Hello,

We run contract warehouses, and our people wrap pallets by hand where they stand. We want a battery-driven machine that drives itself round a standing pallet and winds stretch film onto it. We'd take 200 a year. We keep them for good and repair them ourselves.

Loads start at 600 × 600 mm and 100 kg and stand 0.7 to 2.1 m high. Some are light cartons that tip easily. The machine must find its own way round each load, with no marks on the floor, at 50 m/min or more. Our film is 500 mm wide on 76 mm cores, in rolls up to 250 mm across and 18 kg. Each metre off the roll should give at least three metres on the load, with a pull that we can set up to 150 N.

A shift is eight hours and about 40 pallets, in dry, dusty halls with smooth concrete. It should run on 24 V, like our trucks, and charge from a 230 V socket. We can leave 1.6 m free beside a load, and our lowest lamps hang at 3.1 m. Our goods lifts allow 400 kg. Fork trucks must be able to carry it between halls; their forks are 120 × 50 mm and set 250 to 700 mm apart. One person steers it to the next pallet by hand, and may pull with 200 N.

People walk close by. If it touches someone, it must stop before a hard part reaches them, and nothing that comes down may crush a foot. EN 415-6 applies.

Our fitters have ordinary hand tools. Wear parts should be types that any dealer stocks, and each larger unit should come off without stripping the machine.

We understand that you weld, machine, cut and form metal and assemble in house, and buy in castings, mouldings, extrusions, gears, plating, rubber and electrical work as needed.

Regards,
Fleet engineering

## Design

**A tall, light load sets the film pull**

The worst load weighs 100 kg on a 600 mm base and stands 2.1 m high. It resists tipping with 981 N × 0.3 m = 294 N·m. The full 150 N pull at about 2 m gives 300 N·m, so that load needs the pull turned down. The pull has to be controlled from low values upward.

That decides how the film is stretched. The simple way is two geared rollers turned by the film alone. Stretching this film takes about 250 N between the rollers, so at 3.6 to 1 the load would have to pull 250 × (1 − 1/3.6) = 180 N. That is over the limit and tips the light load. I therefore drive the rollers. A 24 V worm gearmotor turns the fast roller, and a toothed belt, 72 to 20 teeth, holds the slow one back. The fast roller needs (250 − 20) × 0.035 − 250 × 0.035/3.6 = 5.6 N·m; the motor gives 6.5. At 300 rpm a 70 mm roller feeds 66 m/min, enough for 60 m/min of travel. A sprung dancer arm after the rollers sets the feed speed. Its spring, 36 turns of 3.6 mm wire, stretches by 20.6 mm over the arm's swing at 16 N/mm. From about 55 N at rest it reaches 55 + 16 × 20.6 = 385 N, and balances roughly 20 to 165 N in the film. A spring of 7.5 N/mm would end at 210 N, which holds only 90 N of film pull.

**Finding the way round**

Distance sensors and a powered steering would need a motor, a driver and sensors that cope with shiny film and gaps between cartons. I prefer a wheel on an arm that rolls along the load and steers the front axle directly; a fitter can see what it does. A spring presses it on with about 115 N, and 100 kg on a wooden pallet should not slide under that. The feeler wheel runs 300 mm ahead of the kingpin and 780 mm to its right. More lead would make the body cut the corners of a 600 mm pallet. The wheel's height is set with a clamp.

The steered axle pivots on a 25 mm kingpin in two 6905 bearings, and a needle thrust bearing carries the weight. Rounding a small pallet takes about 43° of steering. With a 744 mm wheelbase the turn radius is then 744/tan 43° = 798 mm, and with the rear wheels 644 mm apart the outer one runs 2.35 times as fast as the inner. A solid axle would scrub, so I buy a transaxle with a differential, 400 W and a spring brake. At 375 kg with a full roll, 3% rolling resistance is 110 N; with 150 N of film pull that makes 260 N. The axle gives 35 N·m / 0.125 m = 280 N steadily.

For moving by hand, a tiller stands on the steering beam. The 200 N pull at 0.985 m makes 197 N·m, which puts 32 MPa into its 40 × 60 × 2.5 mm S355 tube. Two buttons in its head drive the machine forward and back.

**Mast and lift**

The mast is one folded S235 sheet, 2.5 mm thick, 246 × 260 mm outside, with its opening at the back. Chain, cables and trolley run inside, behind a cover that leaves a 32 mm slot on each side for the trolley's arms. With the carriage up, 150 N of film pull acts 1.76 m above the foot. The bolts are 310 mm apart, so each of the two on one side takes about 425 N, which is little for M10.

A screw lift loses on length. A 20 × 4 mm screw would turn at 1,200 rpm for 4.8 m/min, but over 2 m it whirls near 500 rpm (π² × 5,150 × 0.017/4 / 2² = 54 rad/s). An 08B chain has no such limit. Carriage and full roll weigh about 680 N, so the 15-tooth sprocket needs 680 × 0.0305 = 21 N·m of the gearmotor's 36. A spring brake holds it. Four acetal rollers, 480 mm apart in height, guide the trolley in two steel channels. If the whole 680 N hung at the roll's axis, 267 mm behind the chain, each pair would carry 680 × 0.267/0.48 = 378 N fore and aft. The roll also stands 315 mm to the left of the chain, which puts 680 × 0.315/0.48 = 446 N sideways on one roller flange at the top and one at the bottom.

**Making 200 a year**

At this volume I want few tools. Chassis, mast, cabinet, hood and carriage are laser-cut and folded, welded where needed and powder coated, with threads and bearing seats masked. A moulded hood would need a large tool for 200 pieces, so it is 1.5 mm steel with a rolled nose. Stepped pins, plugs and hubs are turned. The one real mould is for the rubber on the stretch rollers, and both rollers share it. Batteries, transaxle, gearmotors, bearings, belt, chain, wheels and controls are catalogue types, apart from one small relay board.

**Touching people**

Bumper band and side guard form one loop that slides back 60 mm on two rods in ball bushes. After 3 mm, cones on the rods force two switches open. Under the carriage hangs a plate that opens a switch when lifted 1.5 mm and can give 9.7 mm. At 80 mm/s and about 60 ms of delay the lift runs on by 5 mm. The plate reaches 2 mm past the largest film roll; cut to the outline of the carriage's floor, it would leave 73 mm of a 250 mm roll bare. Lifted at that edge it tilts, opens a switch within about 4 mm and can give more than 13. Emergency stop, bumper, plate and film gate each go on two channels to a safety controller that drops two contactors and applies both brakes.

**Cables, assembly and service**

The carriage cable hangs in a loop inside the mast, with a sheet divider between it and the chain. The tiller unplugs at one round connector, the carriage at one plug-in terminal block. The mast has a round connector too, but the lift motor's three cables run to the cabinet on their own.

The chassis comes first, then bumper guides, rear axle, steering and bumper. The mast is built as a unit and bolted on. Cabinet, control box, carriage, batteries, hood, tiller and feeler follow.

The lift motor's screws are reached from below through 20 mm holes in the deck, so it comes off with the mast standing. The carriage must be raised and propped first, as only this motor holds it up; a prop is still to be drawn. The stretch belt slides over the large pulley, which has no flanges. A catch holds the tiller down while the hood is lifted off. With the carriage down, the cabinet door opens only as far as the film roll.

**Against the brief**

- Wrap height: met; the film runs from 76 mm to about 2.30 m.
- Smallest load: to be tested; I expect about 80 mm of clearance at its corners. A sharp step of about 10 mm or more in a load's face can wedge the feeler, which is the price of its short lead. Do your loads have such steps at wheel height?
- Speed: met, π × 0.25 × 76 rpm = 60 m/min.
- Film roll: met, with little room; a 250 mm roll clears the carriage's column by 7 mm, and passes the cover's screw heads by about 3 mm as it is lowered on.
- Stretch: met by the gearing, 72/20 = 3.6 against three. Slip and the film's spring-back may take at most a sixth of it, which is to be tested with your film.
- Pull up to 150 N: met on paper. At full swing the dancer's spring balances 385 × 90/210 = 165 N, and it reaches 150 N about 1.5° before the arm meets its stop. Whether the arm keeps off the stop at a load's corners with the full pull is to be tested. The lightest tall load would tip at about 294/2 = 147 N; how far below that its pull must be set has to be found by trial.
- Shift: to be tested. Forty pallets at 2.5 minutes and about 770 W take 1.3 kWh, the controls 0.4, from 2.4 kWh of batteries. The supply is 24 V, with the charger on board.
- Dust: not shown. The ball bearings are shielded, but the cabinet is open where cables pass its inner walls, and for 6 mm under its door. Those gaps need seals, and the cooling must then be worked out.
- Space beside the load: 1.37 m along a straight side, met there; the swing at corners is to be tested.
- Height: met, 2.76 m over the beacon.
- Mass: met as drawn. The pieces add up to about 357 kg, or 375 with a full roll, against 400. The parts still to be added must stay within the 25 kg left.
- Forks: they fit pockets 137 × 63 mm inside, 323 mm apart. Balance is missed on paper, because mast and carriage stand behind the rear pocket. The pieces' moments about the rear axle come to about 80 kg·m, so with a full roll the centre of mass is 80/375 = 0.21 m ahead of it, over the rear fork and not between the two. The pockets must run lengthwise instead, between the wheels and over the transaxle, for forks that come from behind under the raised carriage. The room there must be checked, and the balance tested, before anyone lifts it.
- Pull on the tiller: met in the tube; its folded socket and end stop are to be tested. With the brake freed, rolling takes about 110 N of the 200; the transaxle's drag on top is to be measured.
- Stopping on contact: missed. The brake gives 5 × 27/0.125 = 1,080 N, so from 60 m/min the machine needs about 230 mm, and the steering beam is 151 mm behind the band. Below about 45 m/min it would stop short of the beam, but the loop's rods end after 60 mm and only the band bends further. The feeler runs outside the band and has no switch. On the left, the trip plate and a full roll stand about 60 mm outside the side guard, which must be widened past them. The area must be kept clear. A foam bumper with its own switch must go round the front of the loop, so that the two give well over 230 mm before anything hard; it lengthens the nose, and its room inside the feeler's swing is to be checked. The feeler needs a padded arm that folds back as far and opens a switch.
- Feet under the carriage: missed. The plate covers the largest roll, but there is no fall arrester; the chain bears about 25 times its load. The trolley needs a catch that holds it if the chain breaks; what releases it and where it grips the mast have to be worked out.
- EN 415-6: to be assessed, with the bumper, the side guard, the feeler, the trolley's missing catch and the mast's slots as open points. Overlapping rubber strips along the slots, parted only by the trolley's arms, must keep fingers out, which is to be tested.
- Repair: missed in part. Bearings, belt, chain and wheels are dealer types, and your fitters can cut the cork friction ring, 90 × 66 mm, from stock 2 mm sheet with a knife. But the rubber-covered rollers and the trolley's acetal rollers come from us. The trolley should get catalogue rollers; will you take the covered rollers from us? Units come off singly; the lift motor's screws sit about 110 mm above the transaxle and need a short key. A hook spanner for the kingpin nut and a puller for the stretch rollers' bearings must come with the machine.

The foam bumper, the wider side guard, the feeler's folding arm, the trolley's catch and catalogue rollers, the carriage's prop, the slot strips, the cabinet's seals and the lengthwise fork pockets are not in the model that follows. I won't release the machine until the bumper, side guard, feeler, trolley catch, slot strips and fork pockets are put right, its balance on the forks is proved and EN 415-6 is assessed.

design.py (build123d, millimetres) builds the pieces and their assembly, and ends with product, the parts list, where each made piece names the folder of its shop programs. Its other words: bodies: what moves as one, the first standing still; joins: how the copies of a body hold; joints: a tree, each at 0 in the pose drawn; stops: copies that meet at the end of a range; couples: gears, screws, belts and cables; followers: pushed along until they touch; rolls: how it runs on the floor; springs: their two ends; cables: drawn only; order: each copy with the way it comes from, and how far; show: about six seconds of the product at work; along: threaded on before the wire is fixed; carries: the load of its use; yearly: how many are made in a year; spec: the ratings, loads, sizes and flows of such a product; drives: what moves each axis; tools: tool points with their payload. Part 1 of 6:

FILE: design.py
"""Self-propelled pallet stretch wrapper. x runs rearward from the rear axle, y to the machine's right, z up from the floor."""
import math
from functools import cache

from build123d import *


X, Y, Z = Vector(1, 0, 0), Vector(0, 1, 0), Vector(0, 0, 1)
SIDES = (-1, 1)  # left, right
CUT, KEEP = Mode.SUBTRACT, Mode.INTERSECT
PITCH = {3: 0.5, 4: 0.7, 5: 0.8, 6: 1, 8: 1.25, 10: 1.5, 12: 1.75}  # ISO 261 coarse
CLEAR = {3: 3.4, 4: 4.5, 5: 5.5, 6: 6.6, 8: 9, 10: 11}  # ISO 273 medium
CLINCH = {3: 4.2, 4: 5.4, 5: 6.4, 6: 8.7}  # holes for self-clinching nuts
TIGHT, EASY = 0.012, 0.04  # bearing seats: interference under a pressed ring, play under a ring that slides on
CORNER_GAP = 0.5  # folded edges end this far short of a corner
BEARINGS = {6002: (15, 32, 9), 6004: (20, 42, 12), 6201: (12, 32, 10), 6202: (15, 35, 11), 6905: (25, 42, 9)}


def at(point, axis=Z, across=None):
    """A place with its z along axis."""
    return Location(Plane(origin=Vector(point), x_dir=across, z_dir=axis))


def polar(radius, angle):
    return Vector(radius, 0).rotate(Axis.Z, angle)


# ---------------------------------------------------------------- chassis
HALF, NOSE_X, SEAM_X, REAR_X = 360, -477, -325, 102  # half width, centre of the round nose, hood to cabinet, back
DECK, PLATE, SKIRT = 280, 5, 15  # top of the deck, chassis plate, ground clearance
UNDER = DECK - PLATE
WALL_X = -475  # face of the front wall
POCKET_X, POCKET_W, POCKET_Z, POCKET_T = (-650, -327), 145, 208, 4  # fork pockets
NOSE_FLOOR, NOSE_T = POCKET_Z + 8, 8
WHEEL_D, WHEEL_W, WHEEL_RIM, WHEEL_Y, ARCH = 250, 60, 178, 292, 142
AXLE_Z = WHEEL_D / 2
HANGER_Y, HANGER_T, HANGER_Z, AXLE_BOLT_X = 278, 6, 65, 42  # plates that carry the transaxle
HUB = (2, 52)  # the rear hub, from the tyre's inner face
TAB_W, TAB_T, TAB_EYE = 30, 6, 20  # welded screw tabs
BATTERY, BATTERY_X, BATTERY_Y, BATTERY_ROOM = (330, 172, 215), -512, 87.5, 3  # 12 V 100 Ah block; foam strips round it take up its tolerance and swelling
BATTERY_POST = (135, 20, 8)  # from the middle, diameter, height
TIE_X, TIE_Y, TIE_L = -490, 190, 260  # battery tie rods
CHARGER, CHARGER_AT = (190, 100, 65), Vector(-455, 270, DECK)
VENT, DECK_VENTS, HOOD_VENTS = (50, 8), [(x, 250) for x in (-612, -596, -580)], [(y, 608) for y in (-60, 0, 60)]  # for the charger's heat and the batteries' gas
DECK_WAYS, WAY_D = [Vector(-167, 100, DECK), Vector(-400, 195, DECK)], 24  # cable holes to the transaxle and the bumper switches
RELEASE, RELEASE_STROKE, BRAKE_LEVER = Vector(40, -240, DECK), 20, Vector(-98, -137, AXLE_Z + 65)  # the pull that frees the wheel brake, behind the cabinet door

# ---------------------------------------------------------------- steering, tiller and feeler
KING_X, RIGHT_LOCK, LEFT_LOCK = -744, 50, 60
KING_SEAT, KING_TOP, KING_D = 185, 305, 60  # ends and diameter of the kingpin housing
BEAM_Y, BEAM_T, BEAM_Z, BEAM_TOP, BEAM_TAIL, BEAM_NOSE = 34.7, 8, 165, 173, 40, 50
BEAM_OUT = BEAM_Y + BEAM_T
FRONT_D, FRONT_W, FRONT_RIM, FRONT_SPACER = 160, 54, 118, 30
FRONT_Y = BEAM_OUT + FRONT_SPACER
POST_EYE, POST_H, STOP_H, STOP_D, SLEEVE_D = 17.5, 29, 27, 16, 22  # spring posts and stop pins
STEER_POST, STEER_ANCHOR = polar(105, 100), Vector(-250, 150, POCKET_Z)
STOP_R, STOP_ANGLE, LUG, LOCK_BUFFER = 72, -65, (38, 10, 38), 30  # a lug on the beam meets a rubber buffer at right lock and a sleeved pin at left lock
BEAM_LUG = Rot(0, 0, STOP_ANGLE) * Pos(STOP_R, 0, BEAM_TOP)
RIGHT_STOP = Pos(KING_X, 0, NOSE_FLOOR - BEAM_TOP) * Rot(0, 0, -RIGHT_LOCK) * BEAM_LUG * Pos(0, -LUG[1] - LOCK_BUFFER, 0) * Rot(0, 180, 0)
LEFT_STOP = Vector(KING_X, 0, NOSE_FLOOR) + Vector(STOP_R, (LUG[1] + SLEEVE_D) / 2).rotate(Axis.Z, STOP_ANGLE + LEFT_LOCK)
# An analogue sensor reads the steering angle off an eccentric on the kingpin: 1.2 mm of gap at right lock, 8 mm straight ahead. The PLC counts a corner at each peak.
CORNER_CAM, CORNER_THROW, CORNER_T, CORNER_Z, CORNER_SEAT = 70, 8, 10, KING_TOP + 22, 22
CORNER_EYE = Vector(KING_X, -39.6, CORNER_Z)
KING_END = CORNER_Z + CORNER_T / 2 + 1
PIVOT, TILLER_SWING = Vector(-205, 0, 100), 60
TILLER_D, TILLER_W, TILLER_WALL, TILLER_FOOT, KNEE, LEAN, TILLER_UPPER = 40, 60, 2.5, 20, 522, 49, 560
SOCKET_T, SOCKET_TAIL, SOCKET_BOLTS, CRUSH_D, CROSS_D = 3, 44, (91, 135), 12, 12
SOCKET_Y, CRUSH_L = TILLER_W / 2 + SOCKET_T + 0.5, TILLER_W + 0.7  # 1 mm of room for the tube, the fold and the coats
CRUSH_HOLES, CRUSH_SINK = [at((0, s * TILLER_W / 2, z - TILLER_FOOT), s * Y) for s in SIDES for z in SOCKET_BOLTS], 15  # with weld chamfers
TAIL_PIN = Rot(0, -TILLER_SWING, 0) * Pos((TILLER_D + CROSS_D) / 2, 0, 6 - SOCKET_TAIL)
CROSS_PINS = [PIVOT + TAIL_PIN.position, Vector(-25, 0, 145)]  # the tiller's forward stop, its spring's anchor
TILLER_EYE = Vector(TILLER_D / 2 + 10, 0, 45)
CATCH_DROP, CATCH_STROKE = 30, 8  # a plunger in the right cheek holds the tiller down while the hood is lifted off
CATCH = PIVOT + (Rot(0, -TILLER_SWING, 0) * Pos(0, 0, -CATCH_DROP)).position
GRIP_D, GRIP_WALL, GRIP_R, GRIP_OUT, GRIP_DROP, GRIP_TOP = 16, 1.5, 32, 126, 114, 12
HEAD_T, HEAD_BUTTON, HEAD_EYE = 1.5, 14, 14
HEAD_HOLES = [at((s * TILLER_D / 2, 0, TILLER_UPPER - HEAD_EYE), s * X) for s in SIDES]
# The feeler wheel runs 300 ahead of the kingpin and 780 to its right. Round a 600 pallet the machine steers 43 degrees at most and clears the corners by 80;
# with more lead it would cut them.
FEELER_T, FEELER_SPLAY = 10, 13
FEELER_ROOT = Vector(-130, BEAM_OUT + FEELER_T, 165)
FEELER_TUBE, FEELER_RUNS, FEELER_CRANK, FEELER_BOSS = 40, (330, 225, 215), 35, 70
FEELER_KNEES = [X * FEELER_RUNS[0], X * FEELER_RUNS[0] + Vector(FEELER_RUNS[1], 0).rotate(Axis.Y, -FEELER_CRANK)]
FEELER_END = FEELER_KNEES[1] + X * (FEELER_RUNS[2] + FEELER_TUBE / 2)
FEELER_Z, FEELER_HUB, FEELER_ROD, COLLAR = 62, 75, 296, 14
FEELER_BOLTS = [at((FEELER_ROOT.X + dx, FEELER_ROOT.Y, z), Y) for dx, z in ((-28, 122), (28, 122), (0, 78))]

# ---------------------------------------------------------------- bumper
GUARD_Z, GUARD_T, GUARD_INNER = (35, 138), 3, [(-690, -210, 200), (-845, -270, 200)]
GUARD = [(-952, -297), (-895, -362), (-690, -408, 150), (-598, -366), (-501, -243)]  # the side guard in plan, from its front end
BAND_Z, BAND_T, BAND_FRONT, BAND_SIDE, BAND_END = (50, 136), 2, -1150, 480, Vector(-570, 235)
BAND_RADII, BAND_MID = (135, 365, 345), sum(BAND_Z) / 2
LAP_WAY = (Vector(GUARD[0]) - Vector(GUARD[1])).normalized()
LAP_OUT = Vector(-LAP_WAY.Y, LAP_WAY.X)
LAP = at(Vector(GUARD[1]) + Z * BAND_MID, LAP_OUT, LAP_WAY)  # where band and guard overlap
LAP_HOLES = [(u, v) for u in (22, 72) for v in (-30, 30)]
# Guard, band and yoke are one loop, which slides straight back on two rods in ball bushes. Two springs hold it out with 40 N, and press with 125 N at the end of its stroke.
BUMPER_GIVE, YOKE_T, YOKE_H, YOKE_END, CLAMP_T = 60, 8, 70, 320, 5
YOKE_X, ROD_Y, ROD_Z, ROD_D = BAND_END.X + YOKE_T, 200, GUARD_Z[1] - YOKE_H / 2, 16
TAIL_WAY = (Vector(GUARD[4]) - Vector(GUARD[3])).normalized()
YOKE_MITRE = TAIL_WAY.get_angle(X)
YOKE_ROOT = GUARD[3][1] + (YOKE_X - YOKE_T / 2 - GUARD[3][0]) * TAIL_WAY.Y / TAIL_WAY.X + GUARD_T / TAIL_WAY.X
YOKE = at((YOKE_X - YOKE_T / 2, YOKE_ROOT, ROD_Z), Y, X)
YOKE_SCREWS = [at((BAND_END.X - BAND_T, y, ROD_Z + s * 20), -X) for y in (255, 305) for s in SIDES]
ROD_FRONTS = [at((YOKE_X, s * ROD_Y, ROD_Z), X, Y) for s in SIDES]
ROD_HANGER_X, BUSH, BUSH_FLANGE, BUSH_PCD = -310, (28, 37), (48, 6), 38  # rear face of the hangers; flanged ball bush 16 x 28 x 37
BUSH_HOLES = [polar(BUSH_PCD / 2, a) for a in (45, 135, 225, 315)]
CONE_D, CONE_L, CONE_RISE, CONE_ANGLE = 24, 65, 4, 30
SWITCH_NOSE, SWITCH_TRAVEL, PLUNGER_D = 14, 12, 7
SWITCH_X, SWITCH_OFF = CONE_L + 0.1, CONE_D / 2 - PLUNGER_D / 2 + SWITCH_TRAVEL + SWITCH_NOSE  # from the hanger to its switch, and from the rod to the face that carries it
BUMPER_STOPS = [at((WALL_X, s * 150, ROD_Z), -X) for s in SIDES]

# ---------------------------------------------------------------- hood and cabinet
SHEET = 1.5
HOOD_TOP, HOOD_CREASE, HOOD_NOSE, HOOD_REAR = 630, -515, 597, SEAM_X - 2
HOOD_SCREWS = [at((-416, s * HALF, DECK + TAB_EYE), s * Y) for s in SIDES]
GRIP_AT, GRIP_CUT = (-406, 511), (96, 31)
CAB_TOP, CAB_CREASE, CAB_IN, CAB_DOOR, TRAY_Z = 705, -145, 134, 343.5, 590
CAB = [(REAR_X, DECK), (REAR_X, CAB_TOP), (CAB_CREASE, CAB_TOP), (SEAM_X, HOOD_TOP), (SEAM_X, DECK)]  # side outline
CAB_SCREWS = {s: [at((x, s * y, DECK + SHEET)) for x in (SEAM_X + 17, REAR_X - 17) for y in (200, 315)] for s in SIDES}
SLOPE = Vector(CAB_CREASE - SEAM_X, 0, CAB_TOP - HOOD_TOP).normalized()
ISOLATOR = at(Vector(SEAM_X, -255, HOOD_TOP) + SLOPE * 85, SLOPE.cross(Y), SLOPE)
TRAY_SCREWS = [(x, TRAY_Z + 22) for x in (-250, -180)]
DOOR_HINGE, DOOR_HINGE_Z = Vector(REAR_X + 6, -CAB_DOOR - 0.2), (354, 604)
LOCK, LOCK_DROP = Vector(-260, -HALF, 550), 118
KEEPER_T, KEEPER_EYE = 4, 14
DOOR_BUFFER = Vector(SEAM_X + SHEET + KEEPER_EYE, -CAB_DOOR, LOCK.Z - 30)
COVER_SCREWS = [at((x, HALF, z), Y) for x in (SEAM_X + SHEET + KEEPER_EYE, REAR_X - SHEET - KEEPER_EYE) for z in (350, 560)]
INLET, EARTH = at((REAR_X, 270, 450), X, Y), at((REAR_X, 315, 450), X, Y)
MAINS_GLAND, TILLER_PLUG = at((SEAM_X + SHEET, 270, 420), X), at((SEAM_X, -235, 330), -X)
NOTCH_X, NOTCH_TOP = (-290, -50), 343  # the cables' way through the inner walls
PANEL_X, PANEL_Z, PANEL_T, PANEL_OFF = (-292, 75), (345, 625), 2, 15  # the electrical plate and all on it
PANEL_Y = -(CAB_IN + PANEL_OFF + PANEL_T)
PANEL_POSTS = [(x, z) for x in (PANEL_X[0] + 12, PANEL_X[1] - 12) for z in (PANEL_Z[0] + 12, PANEL_Z[1] - 12)]
RAIL_AT, RAIL_L, SAFETY_X, PLC_X, STRIP_X = (-95, 565), 310, -205, -110, 8
DRIVER, DRIVERS_AT = (100, 56, 36), [(-140, 465), (-140, 385)]
CONTACTOR, CONTACTORS_AT = (46, 60, 62), [(-250, 478), (-250, 400)]
BOARD, BOARD_T, BOARD_AT, BOARD_HOLE, BOARD_OFF = (110, 76), 1.6, (0, 435), 4.5, 10
BOARD_PLUGS = {"supply": (-32, 31), "signals": (28, 31), "interlock": (-32, -31), "brake": (-48, 12), "beacon": (48, 12)}
BOARD_HOLES = [(i * (BOARD[0] / 2 - BOARD_HOLE), j * (BOARD[1] / 2 - BOARD_HOLE)) for i in SIDES for j in SIDES]
TRACTION, TRACTION_AT = (140, 80, 45), (-235, 450)  # on the right inner wall
EAR = 7  # a module's screws stand this far beyond its case

# ---------------------------------------------------------------- mast and lift
MAST_FRONT, MAST_REAR, MAST_BEVEL = -146, 100, 22
MAST_Y, MAST_T, MAST_OPEN = 130, 2.5, 98  # half width, sheet, half of the opening in its back
FOOT_T, MAST_TOP, CAP_T = 10, 2603, 3
FOOT = DECK + FOOT_T
MAST_IN = MAST_Y - MAST_T
FOOT_BOLTS = [at((x, s * 155, FOOT)) for x in (-150, 48) for s in SIDES]
TRACK_X, TRACK, TRACK_TOP = 46, (60, 25, 5), 2575
TRACK_SCREWS = [at((TRACK_X, s * MAST_Y, z), s * Y) for s in SIDES for z in (400, 1027, 1983, 2559)]
TRACK_HOLES = [at((0, 0, p.position.Z - FOOT), -Y) for p in TRACK_SCREWS[:4]]
CAP_Z = MAST_TOP - 14
CAP_SCREWS = [at((x, s * MAST_Y, CAP_Z), s * Y) for s in SIDES for x in (-96, -13)] + [at((MAST_FRONT, y, CAP_Z), -X) for y in (-84, -28, 28, 84)]
BACK_Y, BACK_T, BACK_DEEP = 66, 1.5, 36
BACK_X = MAST_REAR - MAST_T
BACK_SCREWS = [at((BACK_X + BACK_T, s * 38, z), X) for z in (CAP_Z, FOOT + TAB_EYE) for s in SIDES]
HATCH, HATCH_SIZE = Vector(-30, -MAST_Y, 2289), (95, 130)
HATCH_SCREWS = [at(HATCH + Vector(0, -SHEET, s * 53), -Y) for s in SIDES]
MAST_WAY = Vector(-85, -MAST_Y, 318)  # the socket of the mast's harness
BEACON = Vector(-92, 40, MAST_TOP)
BUFFER = 20
TROLLEY_Z, TROLLEY_H, TROLLEY_Y, TROLLEY_T, TROLLEY_W, TROLLEY_BASE = 585, 550, 85, 6, 50, 480
TROLLEY_X = TRACK_X - TROLLEY_W / 2
ROLLER_PLAY = 2  # for the channel's tolerance; the carriage's overhang lays the upper rollers on its rear flange and the lower ones on its front flange
ROLLER_SHIMS = 2  # on each side of a roller's bearing: shims are moved across until its flange has 0.5 to the track
ROLLER_PINS = [(TRACK_X + j * ROLLER_PLAY / 2, j * TROLLEY_BASE / 2) for j in SIDES]
LIFT = MAST_TOP - CAP_T - BUFFER - TROLLEY_Z - TROLLEY_H / 2
BUFFERS = [(TRACK_X, s * (TROLLEY_Y + TROLLEY_T / 2)) for s in SIDES]
CHAIN_PITCH, CHAIN_ROLLER, CHAIN_LINKS, SPROCKET_N = 12.7, 8.51, 346, 15  # ISO 606 08B-1
SPROCKET_R = CHAIN_PITCH / 2 / math.sin(math.pi / SPROCKET_N)
CHAIN_RUN = (CHAIN_LINKS - SPROCKET_N) / 2 * CHAIN_PITCH
LINK_LUG, LINK_T, ANCHOR_T = 8.9, 1.6, 12  # ISO 606 K1 attachment: its lug's face from the pitch line, its plate; the block between lugs and trolley
ANCHOR_X = TROLLEY_X - ANCHOR_T - LINK_LUG
DRIVE = Vector(ANCHOR_X - SPROCKET_R, -20, FOOT + 50)  # middle of the driving sprocket
IDLER = DRIVE + Z * CHAIN_RUN
WORM_Y, WORM_W, WORM_UP = 28, 71, 40  # size 40 worm box, from the chain's plane
WORM_FEET = [(dx, WORM_Y + WORM_W / 2 + dy) for dx in (-35, 35) for dy in (-24, 24)]
WORM_SCREWS = [at((DRIVE.X + x, DRIVE.Y + y, DECK), -Z) for x, y in WORM_FEET]
SHIELD_X, SHIELD_Y, SHIELD_TOP = (-62, 14), (-70, 6), 400  # round the driving sprocket
SHIELD_SCREWS = [at((x, SHIELD_Y[0] + 17, FOOT + SHEET)) for x in (-45, -5)]
SEAT_GAP, SEAT_T, SEAT_W, SEAT_TOP, SEAT_BRIDGE = 30, 5, 60, IDLER.Z + 70, 12  # the top sprocket's seat
HEAD_BEAM_Z, HEAD_BEAM_T = SEAT_TOP + 44, 12  # it hangs from a beam by two screws, which take up 20 mm
TENSION_Y = 31  # side by side, so that a spanner reaches both lock nuts through the mast's back
TENSION_SCREWS = [at((IDLER.X, IDLER.Y + s * TENSION_Y, HEAD_BEAM_Z)) for s in SIDES]
ANCHOR_SCREWS = [at((TROLLEY_X + TROLLEY_T, DRIVE.Y, TROLLEY_Z + s * 19), X) for s in SIDES]
LINK_SCREWS = [at((TROLLEY_X - ANCHOR_T - LINK_T, DRIVE.Y + s * CHAIN_PITCH, TROLLEY_Z + j * CHAIN_PITCH), -X) for j in SIDES for s in SIDES]
LIMITS = [Vector(TROLLEY_X - 3, -65, z) for z in (TROLLEY_Z - 72, TROLLEY_Z + LIFT + 72)]  # faces of the end sensors
LIMIT_BACK = 22
DIVIDER_X, DIVIDER_Y, DIVIDER_Z, DIVIDER_T = 12, 35, (470, 2150), 1  # keeps the carriage's hanging cable from the chain
RISER, GUIDES_Z = Vector(MAST_WAY.X, -85), (750, 1150, 1950)  # where the fixed cables rise, and the eyes that hold them

# ---------------------------------------------------------------- control box
BOX_X, BOX_Z, BOX_DEEP, FACE_T = (-144, 100), (1268, 1703), 68, 2
BOX_MID, FACE_Y = sum(BOX_X) / 2, -MAST_Y - BOX_DEEP - FACE_T
BOX_SCREWS = [at((x, -MAST_Y - SHEET, z), -Y) for x in (-100, -5) for z in (1300, 1670)]
FACE_SCREWS = [at((x, FACE_Y, z), -Y) for x in (BOX_X[0] + 10, BOX_X[1] - 10) for z in (BOX_Z[0] + 14, sum(BOX_Z) / 2, BOX_Z[1] - 14)]
BOX_WAY = Vector(MAST_WAY.X, -MAST_Y, 1495)
SCREEN, GAUGE = at((BOX_MID, FACE_Y, 1597), -Y, X), at((BOX_MID - 55, FACE_Y, 1464), -Y, X)
BUTTONS = [at((BOX_MID + dx, FACE_Y, z), -Y, X) for dx, z in ((46, 1464), (-46, 1390), (46, 1390), (0, 1312))]  # stop, selector, start, emergency stop
SCREEN_CUT, GAUGE_CUT, BUTTON_HOLE = (192, 138), (58, 28), 22.3  # IEC 60947-5-1 hole

# ---------------------------------------------------------------- film carriage
CAR_X, CAR_Y, CAR_T, CAR_PLATE = (149, 319), (-205, 240), 3, 6
CAR_FLOOR, CAR_ROOF, CAR_COVER = 56, 628, (630, 731)  # inner faces of the two plates; the cover's edge and top
CAR_TOP = CAR_ROOF + CAR_PLATE
CAR_BOLTS = [at((CAR_X[0] + CAR_T, s * 121, TROLLEY_Z + dz), X) for s in SIDES for dz in (-22, 22)]
COLUMN, COLUMN_AT = 30, Vector(304, -190)
ROOF_SCREWS = [at((CAR_X[0] + 16, y, CAR_TOP)) for y in (-185, -30, 130, 215)]
COVER_TABS = [(175, CAR_Y[0], -1), (295, CAR_Y[0], -1), (240, CAR_Y[1], 1)]
ROLL, ROLL_D, ROLL_Z, FILM, CORE = Vector(267, -335), 195, 71, 500, 76  # 3 inch core
SPINDLE_TOP, GUIDE_Z, SPINDLE_BOSS = 380, 300, 12
BELT_PITCH, BELT_W, TEETH = 5, 15, (72, 20)  # HTD 5M, 3.6 to 1: 260% stretch
STRETCH_PITCH, STRETCH_D, STRETCH_Z = 114.5, 70, (74, 606)
SLOW = Vector(215, -77.5)
FAST = SLOW + Y * STRETCH_PITCH
PULLEY_Z, SHAFT_Z, KEY_Z = 638, (59, 707), (642, 698)
SHAFT_D, SHAFT_END = 16, 15  # drawn bar; its ends are ground for the bearings, the pulley and the gearbox
PLUG_L, PLUG_RIM, PLUG_HUB, PLUG_PIN, PIN_D = 24, 2, 3, 14, 5  # the plugs in a roller's tube: length, shoulder, hub, and their cross pin from the tube's end
SEAT_D, SEAT_H, SEAT_PCD, SEAT_LIP = 70, 14, 56, 30  # bearing seats of the stretch rollers
SEAT_HOLES = [polar(SEAT_PCD / 2, a) for a in (0, 120, 240)]
BRIDGE_Z, BRIDGE_T = 664, 5  # the feed motor's plate floats on four rubber mounts, so that the roller alone centres its gearbox
BRIDGE_POSTS = [Vector(x, FAST.Y + dy) for x in (165, 292) for dy in (-30, 32)]
FEED_HOLES = [polar(32.5, a) for a in (45, 135, 225, 315)]
BELT_LEAN = math.degrees(math.asin((TEETH[0] - TEETH[1]) * BELT_PITCH / 2 / math.pi / STRETCH_PITCH))
BELT_BACK, BELT_BOW = 1.17, 6.6  # the belt's back from its pitch line; it goes on 0.9 slack, and the tensioner bows it in by so much
TENSIONER = FAST + polar(TEETH[1] * BELT_PITCH / 2 / math.pi + BELT_BACK + BEARINGS[6201][1] / 2 - BELT_BOW, BELT_LEAN) + polar(46, BELT_LEAN - 90)
IDLER_D, IDLER_BORE, IDLER_L, IDLER_GAP = 40, 36, 528, 6
TUBE_PLUG = (IDLER_BORE + 0.08) / 2  # knurled, to grip the drawn tube
FIXED_IDLERS = [Vector(197, -180), Vector(225, 212)]
GATE_IDLERS = [Vector(x, SLOW.Y + (k - 0.5) * STRETCH_PITCH) for k, x in enumerate((190, 190, 237))]  # they lay the film 170 degrees round the slow roller and 127 round the fast one
GATE_Y, GATE_Z, GATE_T, GATE_SWING = (-168, 120), 62, 3, 40
GATE_TIPS = [p.X - 12 for p in GATE_IDLERS]
GATE_TOP = GATE_Z + 2 * GATE_T + IDLER_L + 2 * IDLER_GAP
GATE_PIVOT, GATE_BOLT, BOLT_BOSS = Vector(302, 0, 80), Vector(297, SLOW.Y), 6
POCKET, POCKET_FOOT, POCKET_BACK = 64, 515, 268  # the opening in which the bolt's knob is reached, shut off from the rollers
STRIKE_X, STRIKE_W, STRIKE_T, STRIKE_RAMP = 282, 44, 7.5, 30
STRIKE_SCREWS = [at(GATE_BOLT + Vector(0, s * 15, CAR_ROOF - STRIKE_T), -Z) for s in SIDES]
GATE_REST = (Rot(0, GATE_SWING, 0) * Pos(CAR_X[1] - GATE_PIVOT.X + STOP_D / 2, 0, 70)).position  # from the pivot: the pins that the open gate leans on
GATE_STOP = Vector(GATE_TIPS[2] - STOP_D / 2, GATE_IDLERS[2].Y + 9, CAR_ROOF)
DANCER, DANCER_ARM, DANCER_W, DANCER_SWING, DANCER_Z, ARM_T = Vector(288, 217), 68, 24, 30, 67, 5
DANCER_STOPS = [DANCER + Vector((DANCER_W + STOP_D) / 2, -25), DANCER + Vector(-(DANCER_W + STOP_D) / 2, -25).rotate(Axis.Z, -DANCER_SWING)]
CAM_Z, CAM_T, CAM_TAIL, DANCER_POST = CAR_TOP + POST_EYE, 10, polar(40, 205), Vector(262, 45, CAR_TOP)
EYES = [Vector(DANCER.X, DANCER.Y - 52, CAM_Z), Vector(192, CAR_Y[1] - 2, CAM_Z)]
CAR_WAY, ROOF_WAY, CAR_STRIP = Vector(CAR_X[0], 75, 560), Vector(191, 100, CAR_TOP), Vector(193, 152, CAR_TOP)
LOOP_TOP, LOOP_END = Vector(-112, 70, 1450), Vector(TROLLEY_X, 70, CAR_WAY.Z)  # the glands of the carriage's hanging cable
LOOP_WAY, LOOP_CLIP, CLIP_EYE = Vector(LOOP_TOP.X, DIVIDER_Y, LOOP_TOP.Z + 50), at((80, TROLLEY_Y, CAR_WAY.Z), -Y, Z), 13  # a clip holds it off the mast's cover
TRIP_T, TRIP_HANG, TRIP_GIVE, TRIP_ROLL = 3, 22, 9.7, 254  # the plate covers a 250 roll with 2 to spare
TRIP_Z = CAR_FLOOR - TRIP_HANG + TRIP_T
TRIP_POSTS, TRIP_SWITCHES = [Vector(p) for p in ((168, -160), (300, -222), (168, 222), (309, 140))], [Vector(255, -190), Vector(180, 175)]
TRIP_WAY = Vector(214, 188, CAR_TOP)

STEER = Pos(KING_X, 0, 0) * Rot(0, 0, -RIGHT_LOCK)
TILLER = STEER * Pos(PIVOT)
UPPER = TILLER * Pos(0, 0, KNEE) * Rot(0, LEAN, 0)
HEAD = UPPER * Pos(0, 0, TILLER_UPPER)
FEELER = STEER * Pos(FEELER_ROOT) * Rot(0, 0, 90 + FEELER_SPLAY)
FEELER_AXIS = FEELER * Pos(FEELER_END.X, 0, -FEELER_ROOT.Z)
BOSS_Z = FEELER_ROOT.Z + FEELER_END.Z - FEELER_BOSS / 2


# ================================================================ features
def outline(*corners):
    """A closed sketch through corners (u, v), or (u, v, radius) where one is rounded."""
    points, edges, ends = [Vector(tuple(c)[:2]) for c in corners], [], []
    for k, corner in enumerate(corners):
        p, radius = points[k], tuple(corner)[2] if len(tuple(corner)) > 2 else 0
        back, on = (points[k - 1] - p).normalized(), (points[(k + 1) % len(points)] - p).normalized()
        half = math.radians(back.get_angle(on)) / 2
        reach = radius / math.tan(half)
        ends.append((p + back * reach, p + (back + on).normalized() * (radius / math.sin(half) - radius) if radius else p, p + on * reach))
    for (a, b, c), following in zip(ends, ends[1:] + ends[:1]):
        if (a - c).length > 1e-6:
            edges.append(Edge.make_three_point_arc(a, b, c))
        if (c - following[0]).length > 1e-6:
            edges.append(Edge.make_line(c, following[0]))
    face = Face(Wire(edges))
    return face if face.normal_at().Z > 0 else -face


def rectangle(us, vs, radius=0):
    return outline((us[0], vs[0], radius), (us[1], vs[0], radius), (us[1], vs[1], radius), (us[0], vs[1], radius))


def about(middle, size):
    return middle - size / 2, middle + size / 2


def strip(points, t, radius=None):
    """The section of a bent sheet: one face runs through points, the metal lies to its left. A third number is that bend's inside radius."""
    flat = [Vector(tuple(p)[:2]) for p in points]
    ways = [(b - a).normalized() for a, b in zip(flat, flat[1:])]
    near, far = [], []
    for k, p in enumerate(flat):
        before, after = ways[max(k - 1, 0)], ways[min(k, len(ways) - 1)]
        q = p + Z.cross(before + after) * (t / (1 + before.dot(after)))
        r = (tuple(points[k]) + (0,))[2] or radius or t
        radii = (0, 0) if k in (0, len(ways)) else (r + t, r) if before.cross(after).Z > 0 else (r, r + t)
        near.append((p.X, p.Y, radii[0]))
        far.append((q.X, q.Y, radii[1]))
    return outline(*near, *far[::-1])


def slab(sketch, axis, a, b, mode=Mode.ADD):
    """Extrudes a sketch from a to b along X (drawn in y, z), Y (x, z) or Z (x, y)."""
    plane = Plane.YZ.offset(a) if axis == X else Plane.XZ.offset(-a) if axis == Y else Plane.XY.offset(a)
    extrude(plane * sketch, amount=abs(b - a), dir=axis * math.copysign(1, b - a), mode=mode)


def block(xs, ys, zs, mode=Mode.ADD, radius=0):
    slab(rectangle(sorted(xs), sorted(ys), radius), Z, *zs, mode)


def boss(point, axis, d, length, mode=Mode.ADD):
    with Locations(at(point, axis)):
        Cylinder(d / 2, length, align=(Align.CENTER, Align.CENTER, Align.MIN), mode=mode)


def holes(places, d, depth, start=0):
    """Holes into the work under each place. A hole of a screw's own diameter is tapped."""
    with Locations(*[(p if isinstance(p, Location) else Pos(p)) * Pos(0, 0, -start) for p in places]):
        Cylinder(d / 2, depth, align=(Align.CENTER, Align.CENTER, Align.MAX), mode=CUT)


def spin(*profile, place=Location(), mode=Mode.ADD):
    """Revolves (radius, z) corners about z."""
    revolve(place * (Plane.XZ * outline(*profile)), Axis.Z.located(place), mode=mode)


def tapped(place, d, depth):
    """A blind thread, with the drilled hole and its point beneath."""
    core, drilled = round(d - PITCH[d] + 0.01, 1) / 2, depth + 3 * PITCH[d]
    spin((0, 0), (d / 2, 0), (d / 2, -depth), (core, -depth), (core, -drilled), (0, -drilled - 0.6 * core), place=place, mode=CUT)


def pan(plane, corners, walls, t, radius):
    """A sheet on plane inside the anticlockwise corners, each edge folded up to its height in walls: 0 for none, (height, lip) with a return."""
    points = [Vector(c) for c in corners]
    ways = [(b - a).normalized() for a, b in zip(points, points[1:] + points[:1])]
    back = [radius + t if wall else 0 for wall in walls]
    inner = [p + (ways[k] * back[k - 1] - ways[k - 1] * back[k]) / ways[k - 1].cross(ways[k]).Z for k, p in enumerate(points)]
    extrude(plane * outline(*inner), amount=t, dir=plane.z_dir)
    for a, b, way, wall in zip(inner, inner[1:] + inner[:1], ways, walls):
        if wall:
            height, lip = wall if isinstance(wall, tuple) else (wall, 0)
            section = strip([(-1, 0), (radius + t, 0), (radius + t, height)] + [(radius + t - lip, height)] * bool(lip), t, radius)
            place = plane.location * at(a + way * CORNER_GAP, -way, way.cross(Z))
            extrude(place * section, amount=(b - a).length - 2 * CORNER_GAP, dir=-Plane(place).z_dir)


def corners(us, vs):
    return [(us[0], vs[0]), (us[1], vs[0]), (us[1], vs[1]), (us[0], vs[1])]


def box_tube(w, h, length, start=(0, 0), end=(0, 0), wall=2):
    """Rectangular tube along z; start and end are the saw's mitre and bevel."""
    slab(rectangle(about(0, w), about(0, h), 2 * wall), Z, -w - h, length + w + h)
    slab(rectangle(about(0, w - 2 * wall), about(0, h - 2 * wall), wall), Z, -w - h, length + w + h, CUT)
    for z, angles, keep in ((0, start, Keep.TOP), (length, end, Keep.BOTTOM)):
        split(bisect_by=Plane((0, 0, z), z_dir=(*(-math.tan(math.radians(a)) for a in angles), 1)), keep=keep)


@cache
def ring(outer, bore, length):
    """A length of round bar or tube, a washer, or a coil spring as fitted."""
    with BuildPart() as piece:
        with BuildSketch():
            Circle(outer / 2)
            if bore:
                Circle(bore / 2, mode=CUT)
        extrude(amount=length)
    return piece.part


def hexagon(flats, a, b, mode=Mode.ADD):
    slab(outline(*[polar(flats / math.sqrt(3), 60 * k) for k in range(6)]), Z, a, b, mode)


def nose(radius, rear):
    """The body in plan: a half-round nose and straight sides."""
    with BuildSketch() as plan:
        with BuildLine():
            ThreePointArc((NOSE_X, radius), (NOSE_X - radius, 0), (NOSE_X, -radius))
            Polyline((NOSE_X, -radius), (rear, -radius), (rear, radius), (NOSE_X, radius))
        make_face()
    return plan.sketch.face()


def ears(size):
    """Where a module's two screws stand."""
    return [(s * (size[0] / 2 + EAR), 0) for s in SIDES]


def on_panel(spot, out=0):
    return at((spot[0], PANEL_Y - out, spot[1]), -Y, X)


TRACTION_PLACE = at((TRACTION_AT[0], CAB_IN + SHEET, TRACTION_AT[1]), Y, -X)
MODULE_SCREWS = [on_panel(spot, 2) * Pos(ear) for size, spot in [(DRIVER, s) for s in DRIVERS_AT] + [(CONTACTOR, s) for s in CONTACTORS_AT] for ear in ears(size)]
RAIL_SCREWS = [on_panel(RAIL_AT, 1) * Pos(s * (RAIL_L / 2 - 9), 0) for s in SIDES]
CHARGER_SCREWS = [Pos(CHARGER_AT + Z * 2) * Pos(ear) for ear in ears(CHARGER)]
CAR_STRIP_SIZE = (50, 24, 22)
CAR_STRIP_SCREWS = [Pos(CAR_STRIP + Z * 2) * Pos(ear) for ear in ears(CAR_STRIP_SIZE)]


# ================================================================ chassis, one weldment
def make_deck():
    with BuildPart() as deck:
        slab(nose(HALF, REAR_X), Z, UNDER, DECK)
        holes([(KING_X, 0, DECK)], KING_D + 0.4, PLATE)
        holes(FOOT_BOLTS, CLEAR[10], PLATE, FOOT_T)
        holes(CAB_SCREWS[-1] + CAB_SCREWS[1], 5, PLATE, SHEET)
        holes([(TIE_X, s * TIE_Y, DECK) for s in SIDES], CLEAR[8], PLATE)
        holes(CHARGER_SCREWS, 4, PLATE, 2)
        holes(DECK_WAYS, WAY_D, PLATE)
        holes([RELEASE], 12.5, PLATE)
        holes([p.position for p in WORM_SCREWS], 20, PLATE)  # the lift motor comes off with the mast standing
        for x, y in DECK_VENTS:
            block(about(x, VENT[1]), about(y, VENT[0]), (UNDER, DECK), CUT, VENT[1] / 2)
    return deck.part


def make_side_plate():
    front, pocket = POCKET_X[0] + POCKET_W, POCKET_X[1]
    with BuildPart() as plate:
        slab(outline((front, UNDER), (front, POCKET_Z), (WALL_X, POCKET_Z), (WALL_X, SKIRT), (-118, SKIRT), (-ARCH, 70, 60), (-ARCH, AXLE_Z),
                     (REAR_X, AXLE_Z), (REAR_X, UNDER)), Y, 0, PLATE)
        boss((0, 0, AXLE_Z), Y, 2 * ARCH, PLATE, CUT)
        slab(rectangle((pocket, pocket + POCKET_W), (POCKET_Z, DECK + 20), 2 * POCKET_T), Y, 0, PLATE, CUT)
    return plate.part


def bush_seats(places):
    """A ball bush is lined up by its rod before its four screws are tightened."""
    holes(places, ROD_D + 1.5, PLATE)
    holes([p * Pos(q) for p in places for q in BUSH_HOLES], 4, PLATE)


def make_front_wall():
    with BuildPart() as wall:
        slab(rectangle((PLATE - HALF, HALF - PLATE), (SKIRT, UNDER)), X, WALL_X, WALL_X + PLATE)
        slab(rectangle((75, 165), about(POCKET_Z - POST_EYE, 40), 15), X, WALL_X, WALL_X + PLATE, CUT)  # the steering spring passes here
        slab(rectangle((-300, -234), (GUARD_Z[0] - 7, GUARD_Z[1] + 10), 6), X, WALL_X, WALL_X + PLATE, CUT)  # the guard's tail slides in here
        bush_seats([p * Pos(0, 0, WALL_X + PLATE - YOKE_X) for p in ROD_FRONTS])
        holes(BUMPER_STOPS, 10.2, PLATE)
    return wall.part


def make_rear_wall():
    with BuildPart() as wall:
        slab(rectangle(about(0, 2 * (HANGER_Y + HANGER_T)), (HANGER_Z, UNDER)), X, REAR_X - PLATE, REAR_X)
        slab(rectangle((-200, -60), (120, 220), 20), X, REAR_X - PLATE, REAR_X, CUT)  # hand hole, to hook on the brake's release cable
    return wall.part


def make_axle_hanger():
    with BuildPart() as plate:
        slab(outline((POCKET_X[1] + POCKET_W, UNDER), (POCKET_X[1] + POCKET_W, POCKET_Z), (-70, HANGER_Z, 20), (REAR_X - PLATE, HANGER_Z), (REAR_X - PLATE, UNDER)), Y, 0, HANGER_T)
        slab(outline((-25.2, 0), (25.2, 0), (25.2, AXLE_Z + 25.2, 25.2), (-25.2, AXLE_Z + 25.2, 25.2)), Y, 0, HANGER_T, CUT)  # seats on the axle tube
        holes([at((s * AXLE_BOLT_X, 0, AXLE_Z), -Y) for s in SIDES], CLEAR[10], HANGER_T)
    return plate.part


def pocket_section(x):
    return strip([(x, UNDER), (x, POCKET_Z), (x + POCKET_W, POCKET_Z), (x + POCKET_W, UNDER)], POCKET_T)


def make_rear_pocket():
    with BuildPart() as pocket:
        slab(pocket_section(POCKET_X[1]), Y, -HALF, HALF)
        holes([at(STEER_ANCHOR, -Z)], 8.2, POCKET_T)
    return pocket.part


def make_front_pocket():
    x, bend = POCKET_X[0], 2 * POCKET_T
    side = [(x, 315), (x + bend, 315), (x + POCKET_W / 2, 344), (x + POCKET_W - bend, 358), (x + POCKET_W, 358)]  # its mouths follow the nose
    with BuildPart() as pocket:
        slab(pocket_section(x), Y, -HALF, HALF)
        slab(outline(*side, *[(u, -v) for u, v in side[::-1]]), Z, POCKET_Z, UNDER, KEEP)
    return pocket.part


def make_nose_band():
    wrap, inner = 58, HALF - PLATE
    tail = (POCKET_X[0] - NOSE_X + inner * math.cos(math.radians(wrap))) / math.sin(math.radians(wrap))
    ends = [Vector(NOSE_X, 0) + polar(HALF, 180 + s * wrap) + polar(tail, 180 + s * (wrap + 90)) for s in SIDES]
    with BuildPart() as band:
        slab(strip([ends[0], (NOSE_X - HALF / math.cos(math.radians(wrap)), 0), ends[1]], PLATE, inner), Z, POCKET_Z, UNDER)
    return band.part


def make_nose_floor():
    with BuildPart() as floor:
        slab(nose(HALF - PLATE - 0.2, REAR_X), Z, NOSE_FLOOR, NOSE_FLOOR + NOSE_T)
        block((POCKET_X[0], REAR_X), (-HALF, HALF), (POCKET_Z, DECK), CUT)
        top = Z * NOSE_T
        holes([Vector(KING_X, 0, NOSE_FLOOR) + top], KING_D + 0.4, NOSE_T)
        holes([LEFT_STOP + top], 10.2, NOSE_T)
    return floor.part


def make_kingpin_housing():  # seats for two 6905 bearings
    h, r, seat = KING_TOP - KING_SEAT, KING_D / 2, (BEARINGS[6905][1] - TIGHT) / 2
    with BuildPart() as housing:
        spin((21.5, 0), (r - 0.5, 0), (r, 0.5), (r, h - 1), (r - 1, h), (21.5, h), (seat, h - 0.5), (seat, h - 9), (17.5, h - 9), (17.5, 12), (seat, 12), (seat, 0.5))
    return housing.part


def make_stop_pin():
    r = STOP_D / 2
    with BuildPart() as pin:
        spin((0, -5), (4.5, -5), (5, -4.5), (5, 0), (r, 0), (r, STOP_H - 1), (r - 1, STOP_H), (0, STOP_H))
    return pin.part


def make_stop_sleeve():
    return ring(SLEEVE_D, STOP_D + 0.1, 18)


LUG_EYE = (NOSE_FLOOR - BEAM_TOP) / 2


def make_beam_lug():
    with BuildPart() as lug:
        slab(outline((-LUG[0] / 2, 0), (LUG[0] / 2, 0), (LUG[0] / 2, LUG[2], 6), (-LUG[0] / 2, LUG[2], 6)), Y, *about(0, LUG[1]))
    return lug.part


def make_buffer_lug():
    with BuildPart() as lug:
        add(make_beam_lug())
        holes([at((0, LUG[1] / 2, LUG_EYE), Y)], 8, LUG[1])
    return lug.part


def make_spring_post():
    a, b = about(POST_EYE, 6)
    with BuildPart() as post:
        spin((0, -4), (3.5, -4), (4, -3.5), (4, 0), (7, 0), (7, a), (5, a), (5, b), (7, b), (7, POST_H - 1), (6, POST_H), (0, POST_H))
    return post.part


def make_screw_tab():  # stands on z = 0, its outer face at y = 0
    with BuildPart() as tab:
        slab(outline((-TAB_W / 2, 0), (TAB_W / 2, 0), (TAB_W / 2, TAB_EYE + 10, 6), (-TAB_W / 2, TAB_EYE + 10, 6)), Y, -TAB_T, 0)
        holes([at((0, 0, TAB_EYE), Y)], 6, TAB_T)
    return tab.part


def make_battery_stop():
    with BuildPart() as bar:
        Box(PLATE, 20, 300, align=(Align.CENTER, Align.CENTER, Align.MIN))
    return bar.part


def make_battery_clamp():
    with BuildPart() as clamp:
        slab(strip([(-20, 18), (-20, 0), (20, 0), (20, 18)], 2), Y, -TIE_Y - 15, TIE_Y + 15)
        holes([(0, s * TIE_Y, 2) for s in SIDES], CLEAR[8], 2)
    return clamp.part


def make_rod_hanger():  # origin on the rod, at its rear face; its leg carries the bumper switch
    side, top = SWITCH_OFF + PLATE, POCKET_Z - ROD_Z
    with BuildPart() as hanger:
        slab(strip([(SWITCH_X + 20, side), (-PLATE, side), (-PLATE, -30)], PLATE), Z, -30, top)
        bush_seats([at((0, 0, 0), X, Y)])
        holes([at((SWITCH_X, SWITCH_OFF, 0), -Y)], 12.5, PLATE)
    return hanger.part


# ================================================================ steering
def make_kingpin():  # hollow for the tiller's cable; M25 x 1.5 for a KM5 nut. Its step ends 1 short of the lower bearing, which floats
    thread, top, r = KING_TOP + 14 - BEAM_TOP, KING_END - BEAM_TOP, CORNER_SEAT / 2 - 0.02
    with BuildPart() as pin:
        spin((7, -8), (14.4, -8), (14.9, -7.5), (14.9, 0), (29.5, 0), (30, 0.5), (30, 6.5), (29.5, 7), (19.9, 7), (19.9, 11.5), (14.5, 11.5), (14.5, 14), (12.49, 14),
             (12.49, thread - 14), (12.5, thread - 13), (12.5, thread - 1.5), (r, thread), (r, top - 0.5), (r - 0.5, top), (6.5, top), (6, top - 0.85), (6, 77.6), (7, 77))
    return pin.part


CORNER_SCREW = at((CORNER_THROW - CORNER_CAM / 2, 0, 0), -X)


def make_corner_cam():
    with BuildPart() as cam:
        boss((CORNER_THROW, 0, -CORNER_T / 2), Z, CORNER_CAM, CORNER_T)
        holes([Z * CORNER_T / 2], CORNER_SEAT, CORNER_T)
        holes([CORNER_SCREW], 6, CORNER_CAM / 2 - CORNER_THROW)
    return cam.part


def eye_tab(high):
    """Takes an M18 x 1 sensor so high above its foot."""
    with BuildPart() as tab:
        slab(outline((-16, -high), (16, -high), (16, 16, 8), (-16, 16, 8)), Y, -PLATE, 0)
        holes([at((0, 0, 0), Y)], 18, PLATE)
    return tab.part


def make_corner_tab():
    return eye_tab(CORNER_Z - DECK)


def make_beam_cheek():
    tip, low = PIVOT.X - BEAM_NOSE, PIVOT.Z - BEAM_NOSE
    with BuildPart() as cheek:
        slab(outline((BEAM_TAIL, low, 20), (BEAM_TAIL, BEAM_Z), (PIVOT.X + 35, BEAM_Z), (PIVOT.X + 20, PIVOT.Z + BEAM_NOSE),
                     (tip, PIVOT.Z + BEAM_NOSE, BEAM_NOSE), (tip, low, BEAM_NOSE)), Y, 0, BEAM_T)
        holes([at((0, 0, FRONT_D / 2), -Y)], 20.2, BEAM_T)
        holes([at(PIVOT, -Y)], 12.2, BEAM_T)
        holes([at(p, -Y) for p in CROSS_PINS], CROSS_D + 0.2, BEAM_T)
        holes(FEELER_BOLTS, 8, BEAM_T, FEELER_ROOT.Y - BEAM_T)
        holes([at(CATCH, -Y)], 16, BEAM_T)
    return cheek.part


def make_beam_top():  # its ears carry the spring post and the stop lug
    front, ear = PIVOT.X + TILLER_D / 2, [(BEAM_LUG * Pos(LUG[0] / 2 + 5, s * 14)).position for s in SIDES]
    with BuildPart() as top:
        slab(outline((front, -BEAM_OUT), (-5, -BEAM_OUT, 10), *[(p.X, p.Y, 6) for p in ear], (BEAM_TAIL, -BEAM_OUT, 10), (BEAM_TAIL, BEAM_OUT, 10), (STEER_POST.X + 20, STEER_POST.Y + 16, 10),
                     (STEER_POST.X - 16, STEER_POST.Y + 16, 10), (-50, BEAM_OUT, 10), (front, BEAM_OUT)), Z, BEAM_Z, BEAM_TOP)
        holes([Z * BEAM_TOP], 30, 8)
        holes([STEER_POST + Z * BEAM_TOP], 8.2, 8)
    return top.part


def tapped_rod(d, length, thread, depth):
    """Ground for the bearings that slide on."""
    with BuildPart() as rod:
        Cylinder((d - EASY) / 2, length, align=(Align.CENTER, Align.CENTER, Align.MIN))
        tapped(at((0, 0, 0), -Z), thread, depth)
        tapped(at((0, 0, length)), thread, depth)
    return rod.part


def make_front_axle():
    return tapped_rod(20, 2 * (FRONT_Y + FRONT_W - 0.2), 8, 20)


def make_wheel_spacer():
    return ring(25, 21, FRONT_SPACER)


def make_cross_pin():
    return ring(CROSS_D, 0, 2 * BEAM_OUT)


# ================================================================ tiller
def make_tiller_socket():
    front = -TILLER_D / 2 - SOCKET_T
    with BuildPart() as socket:
        slab(strip([(TILLER_D / 2, SOCKET_Y), (front, SOCKET_Y), (front, -SOCKET_Y), (TILLER_D / 2, -SOCKET_Y)], SOCKET_T), Z, -SOCKET_TAIL, 155)
        holes([at(Y * SOCKET_Y, Y)], 20.2, 2 * SOCKET_Y)
        holes([at((0, SOCKET_Y, z), Y) for z in SOCKET_BOLTS] + [at((0, SOCKET_Y, -CATCH_DROP), Y)], CLEAR[8], 2 * SOCKET_Y)
    return socket.part


def make_tiller_sleeve():  # takes a flanged bush 12 x 14 in each end
    length = 2 * SOCKET_Y
    with BuildPart() as sleeve:
        spin((7.4, 0), (9.5, 0), (10, 0.5), (10, length - 0.5), (9.5, length), (7.4, length), (7, length - 0.4), (7, 0.4))
    return sleeve.part


def make_tiller_post():
    with BuildPart() as tube:
        box_tube(TILLER_D, TILLER_W, KNEE - TILLER_FOOT, end=(-LEAN / 2, 0), wall=TILLER_WALL)
        with Locations(*CRUSH_HOLES):
            CounterSinkHole(CRUSH_D / 2 + 0.1, CRUSH_SINK / 2, TILLER_WALL, 90)
    return tube.part


def make_crush_tube():  # the tiller's bolts clamp through it; its welds are dressed to its ends
    return ring(CRUSH_D, CLEAR[8], CRUSH_L)


def make_tiller_arm():
    with BuildPart() as tube:
        box_tube(TILLER_D, TILLER_W, TILLER_UPPER, start=(LEAN / 2, 0), wall=TILLER_WALL)
        holes(HEAD_HOLES, CLINCH[4], TILLER_WALL)
    return tube.part


def make_grip_loop():
    with BuildPart() as loop:
        with BuildLine() as path:
            FilletPolyline((0, 0), (GRIP_OUT, 0), (GRIP_OUT, GRIP_DROP), (0, GRIP_DROP), radius=GRIP_R)
        with BuildSketch(Plane.YZ):
            Circle(GRIP_D / 2)
            Circle(GRIP_D / 2 - GRIP_WALL, mode=CUT)
        sweep(path=path.line)
    return loop.part


def make_spring_eye():
    with BuildPart() as eye:
        slab(outline((-10, -22), (7, -7, 6), (7, 7, 6), (-10, 14)), Y, -1.5, 1.5)
        holes([at(Y * 1.5, Y)], 6, 3)
    return eye.part


def make_tiller_head():
    out = TILLER_D / 2 + HEAD_T
    with BuildPart() as head:
        slab(strip([(out, -24), (out, HEAD_T + 1.5), (-out, HEAD_T + 1.5), (-out, -24)], HEAD_T), Y, -TILLER_W / 2, TILLER_W / 2)
        holes([(0, s * HEAD_BUTTON, HEAD_T + 1.5) for s in SIDES], 16.2, HEAD_T)
        holes([at((out, 0, -HEAD_EYE), X)], CLEAR[4], 2 * out)
    return head.part


# ================================================================ feeler
def make_feeler_flange():
    x = FEELER_ROOT.X
    with BuildPart() as flange:
        slab(outline((x - 42, 192, 6), (x - 42, 108, 10), (x - 16, 62, 10), (x + 16, 62, 10), (x + 42, 108, 10), (x + 42, 192, 6)), Y, BEAM_OUT, FEELER_ROOT.Y)
        holes(FEELER_BOLTS, CLEAR[8], FEELER_T)
    return flange.part


def make_feeler_root():
    with BuildPart() as tube:
        box_tube(FEELER_TUBE, FEELER_TUBE, FEELER_RUNS[0], start=(0, -FEELER_SPLAY), end=(-FEELER_CRANK / 2, 0))
    return tube.part


def make_feeler_crank():
    with BuildPart() as tube:
        box_tube(FEELER_TUBE, FEELER_TUBE, FEELER_RUNS[1], start=(FEELER_CRANK / 2, 0), end=(FEELER_CRANK / 2, 0))
    return tube.part


def make_feeler_tip():
    with BuildPart() as tube:
        box_tube(FEELER_TUBE, FEELER_TUBE, FEELER_RUNS[2], start=(-FEELER_CRANK / 2, 0))
    return tube.part

FEELER_CLAMPS = [at((FEELER_TUBE / 2, 0, FEELER_BOSS / 2 + s * 18), X) for s in SIDES]


def make_feeler_boss():
    with BuildPart() as clamp:
        block(about(0, FEELER_TUBE), about(0, FEELER_TUBE), (0, FEELER_BOSS))
        holes([Z * FEELER_BOSS], 20.5, FEELER_BOSS)
        holes(FEELER_CLAMPS, 8, FEELER_TUBE / 2)
    return clamp.part


def make_feeler_spindle():
    return tapped_rod(20, FEELER_ROD, 8, 20)


# ================================================================ bumper
def make_guard():
    with BuildPart() as guard:
        slab(strip(GUARD, GUARD_T), Z, *GUARD_Z)
        holes([LAP * Pos(p) for p in LAP_HOLES], CLEAR[5], GUARD_T)
    return guard.part


def make_guard_lid():
    with BuildPart() as lid:
        slab(outline(GUARD[0], (*GUARD[1], 2 * GUARD_T), (*GUARD[2][:2], GUARD[2][2] + GUARD_T), (*GUARD[3], 2 * GUARD_T), Vector(GUARD[4]) - TAIL_WAY * 35,
                     *GUARD_INNER), Z, GUARD_Z[1], GUARD_Z[1] + GUARD_T)
    return lid.part


def make_yoke():  # along z from its mitred end
    length = YOKE_END - YOKE_ROOT
    with BuildPart() as bar:
        block(about(0, YOKE_T), about(0, YOKE_H), (-YOKE_T, length))
        split(bisect_by=Plane((0, 0, 0), z_dir=(-math.tan(math.radians(YOKE_MITRE)), 0, 1)))
        holes([YOKE.inverse() * p for p in ROD_FRONTS], CLEAR[8], YOKE_T)
        holes([YOKE.inverse() * p for p in YOKE_SCREWS], 5, YOKE_T, BAND_T)
    return bar.part


def make_bumper_band():
    start = Vector(GUARD[1]) - LAP_OUT * GUARD_T + LAP_WAY * 8
    turn = start + LAP_WAY * ((BAND_FRONT - start.X) / LAP_WAY.X)
    with BuildPart() as band:
        slab(strip([BAND_END, (BAND_END.X, BAND_SIDE, BAND_RADII[0]), (BAND_FRONT, BAND_SIDE, BAND_RADII[1]), (turn.X, turn.Y, BAND_RADII[2]), start], BAND_T), Z, *BAND_Z)
        holes([LAP * Pos(p) for p in LAP_HOLES], CLEAR[5], BAND_T, GUARD_T)
        holes(YOKE_SCREWS, CLEAR[5], BAND_T)
    return band.part


def make_band_clamp():
    with BuildPart() as plate:
        block((12, 82), (-40, 40), (-CLAMP_T, 0), radius=4)
        holes(LAP_HOLES, 5, CLAMP_T)
    return plate.part


def make_bumper_rod():
    return tapped_rod(ROD_D, ROD_HANGER_X - YOKE_X, 8, 20)


def make_trip_cone():  # rests on the hanger, and so ends the bumper's way out
    r = CONE_D / 2
    with BuildPart() as cone:
        spin((CLEAR[8] / 2, 0), (r - 0.5, 0), (r, 0.5), (r, CONE_L - CONE_RISE / math.tan(math.radians(CONE_ANGLE))), (r - CONE_RISE, CONE_L), (CLEAR[8] / 2, CONE_L))
    return cone.part
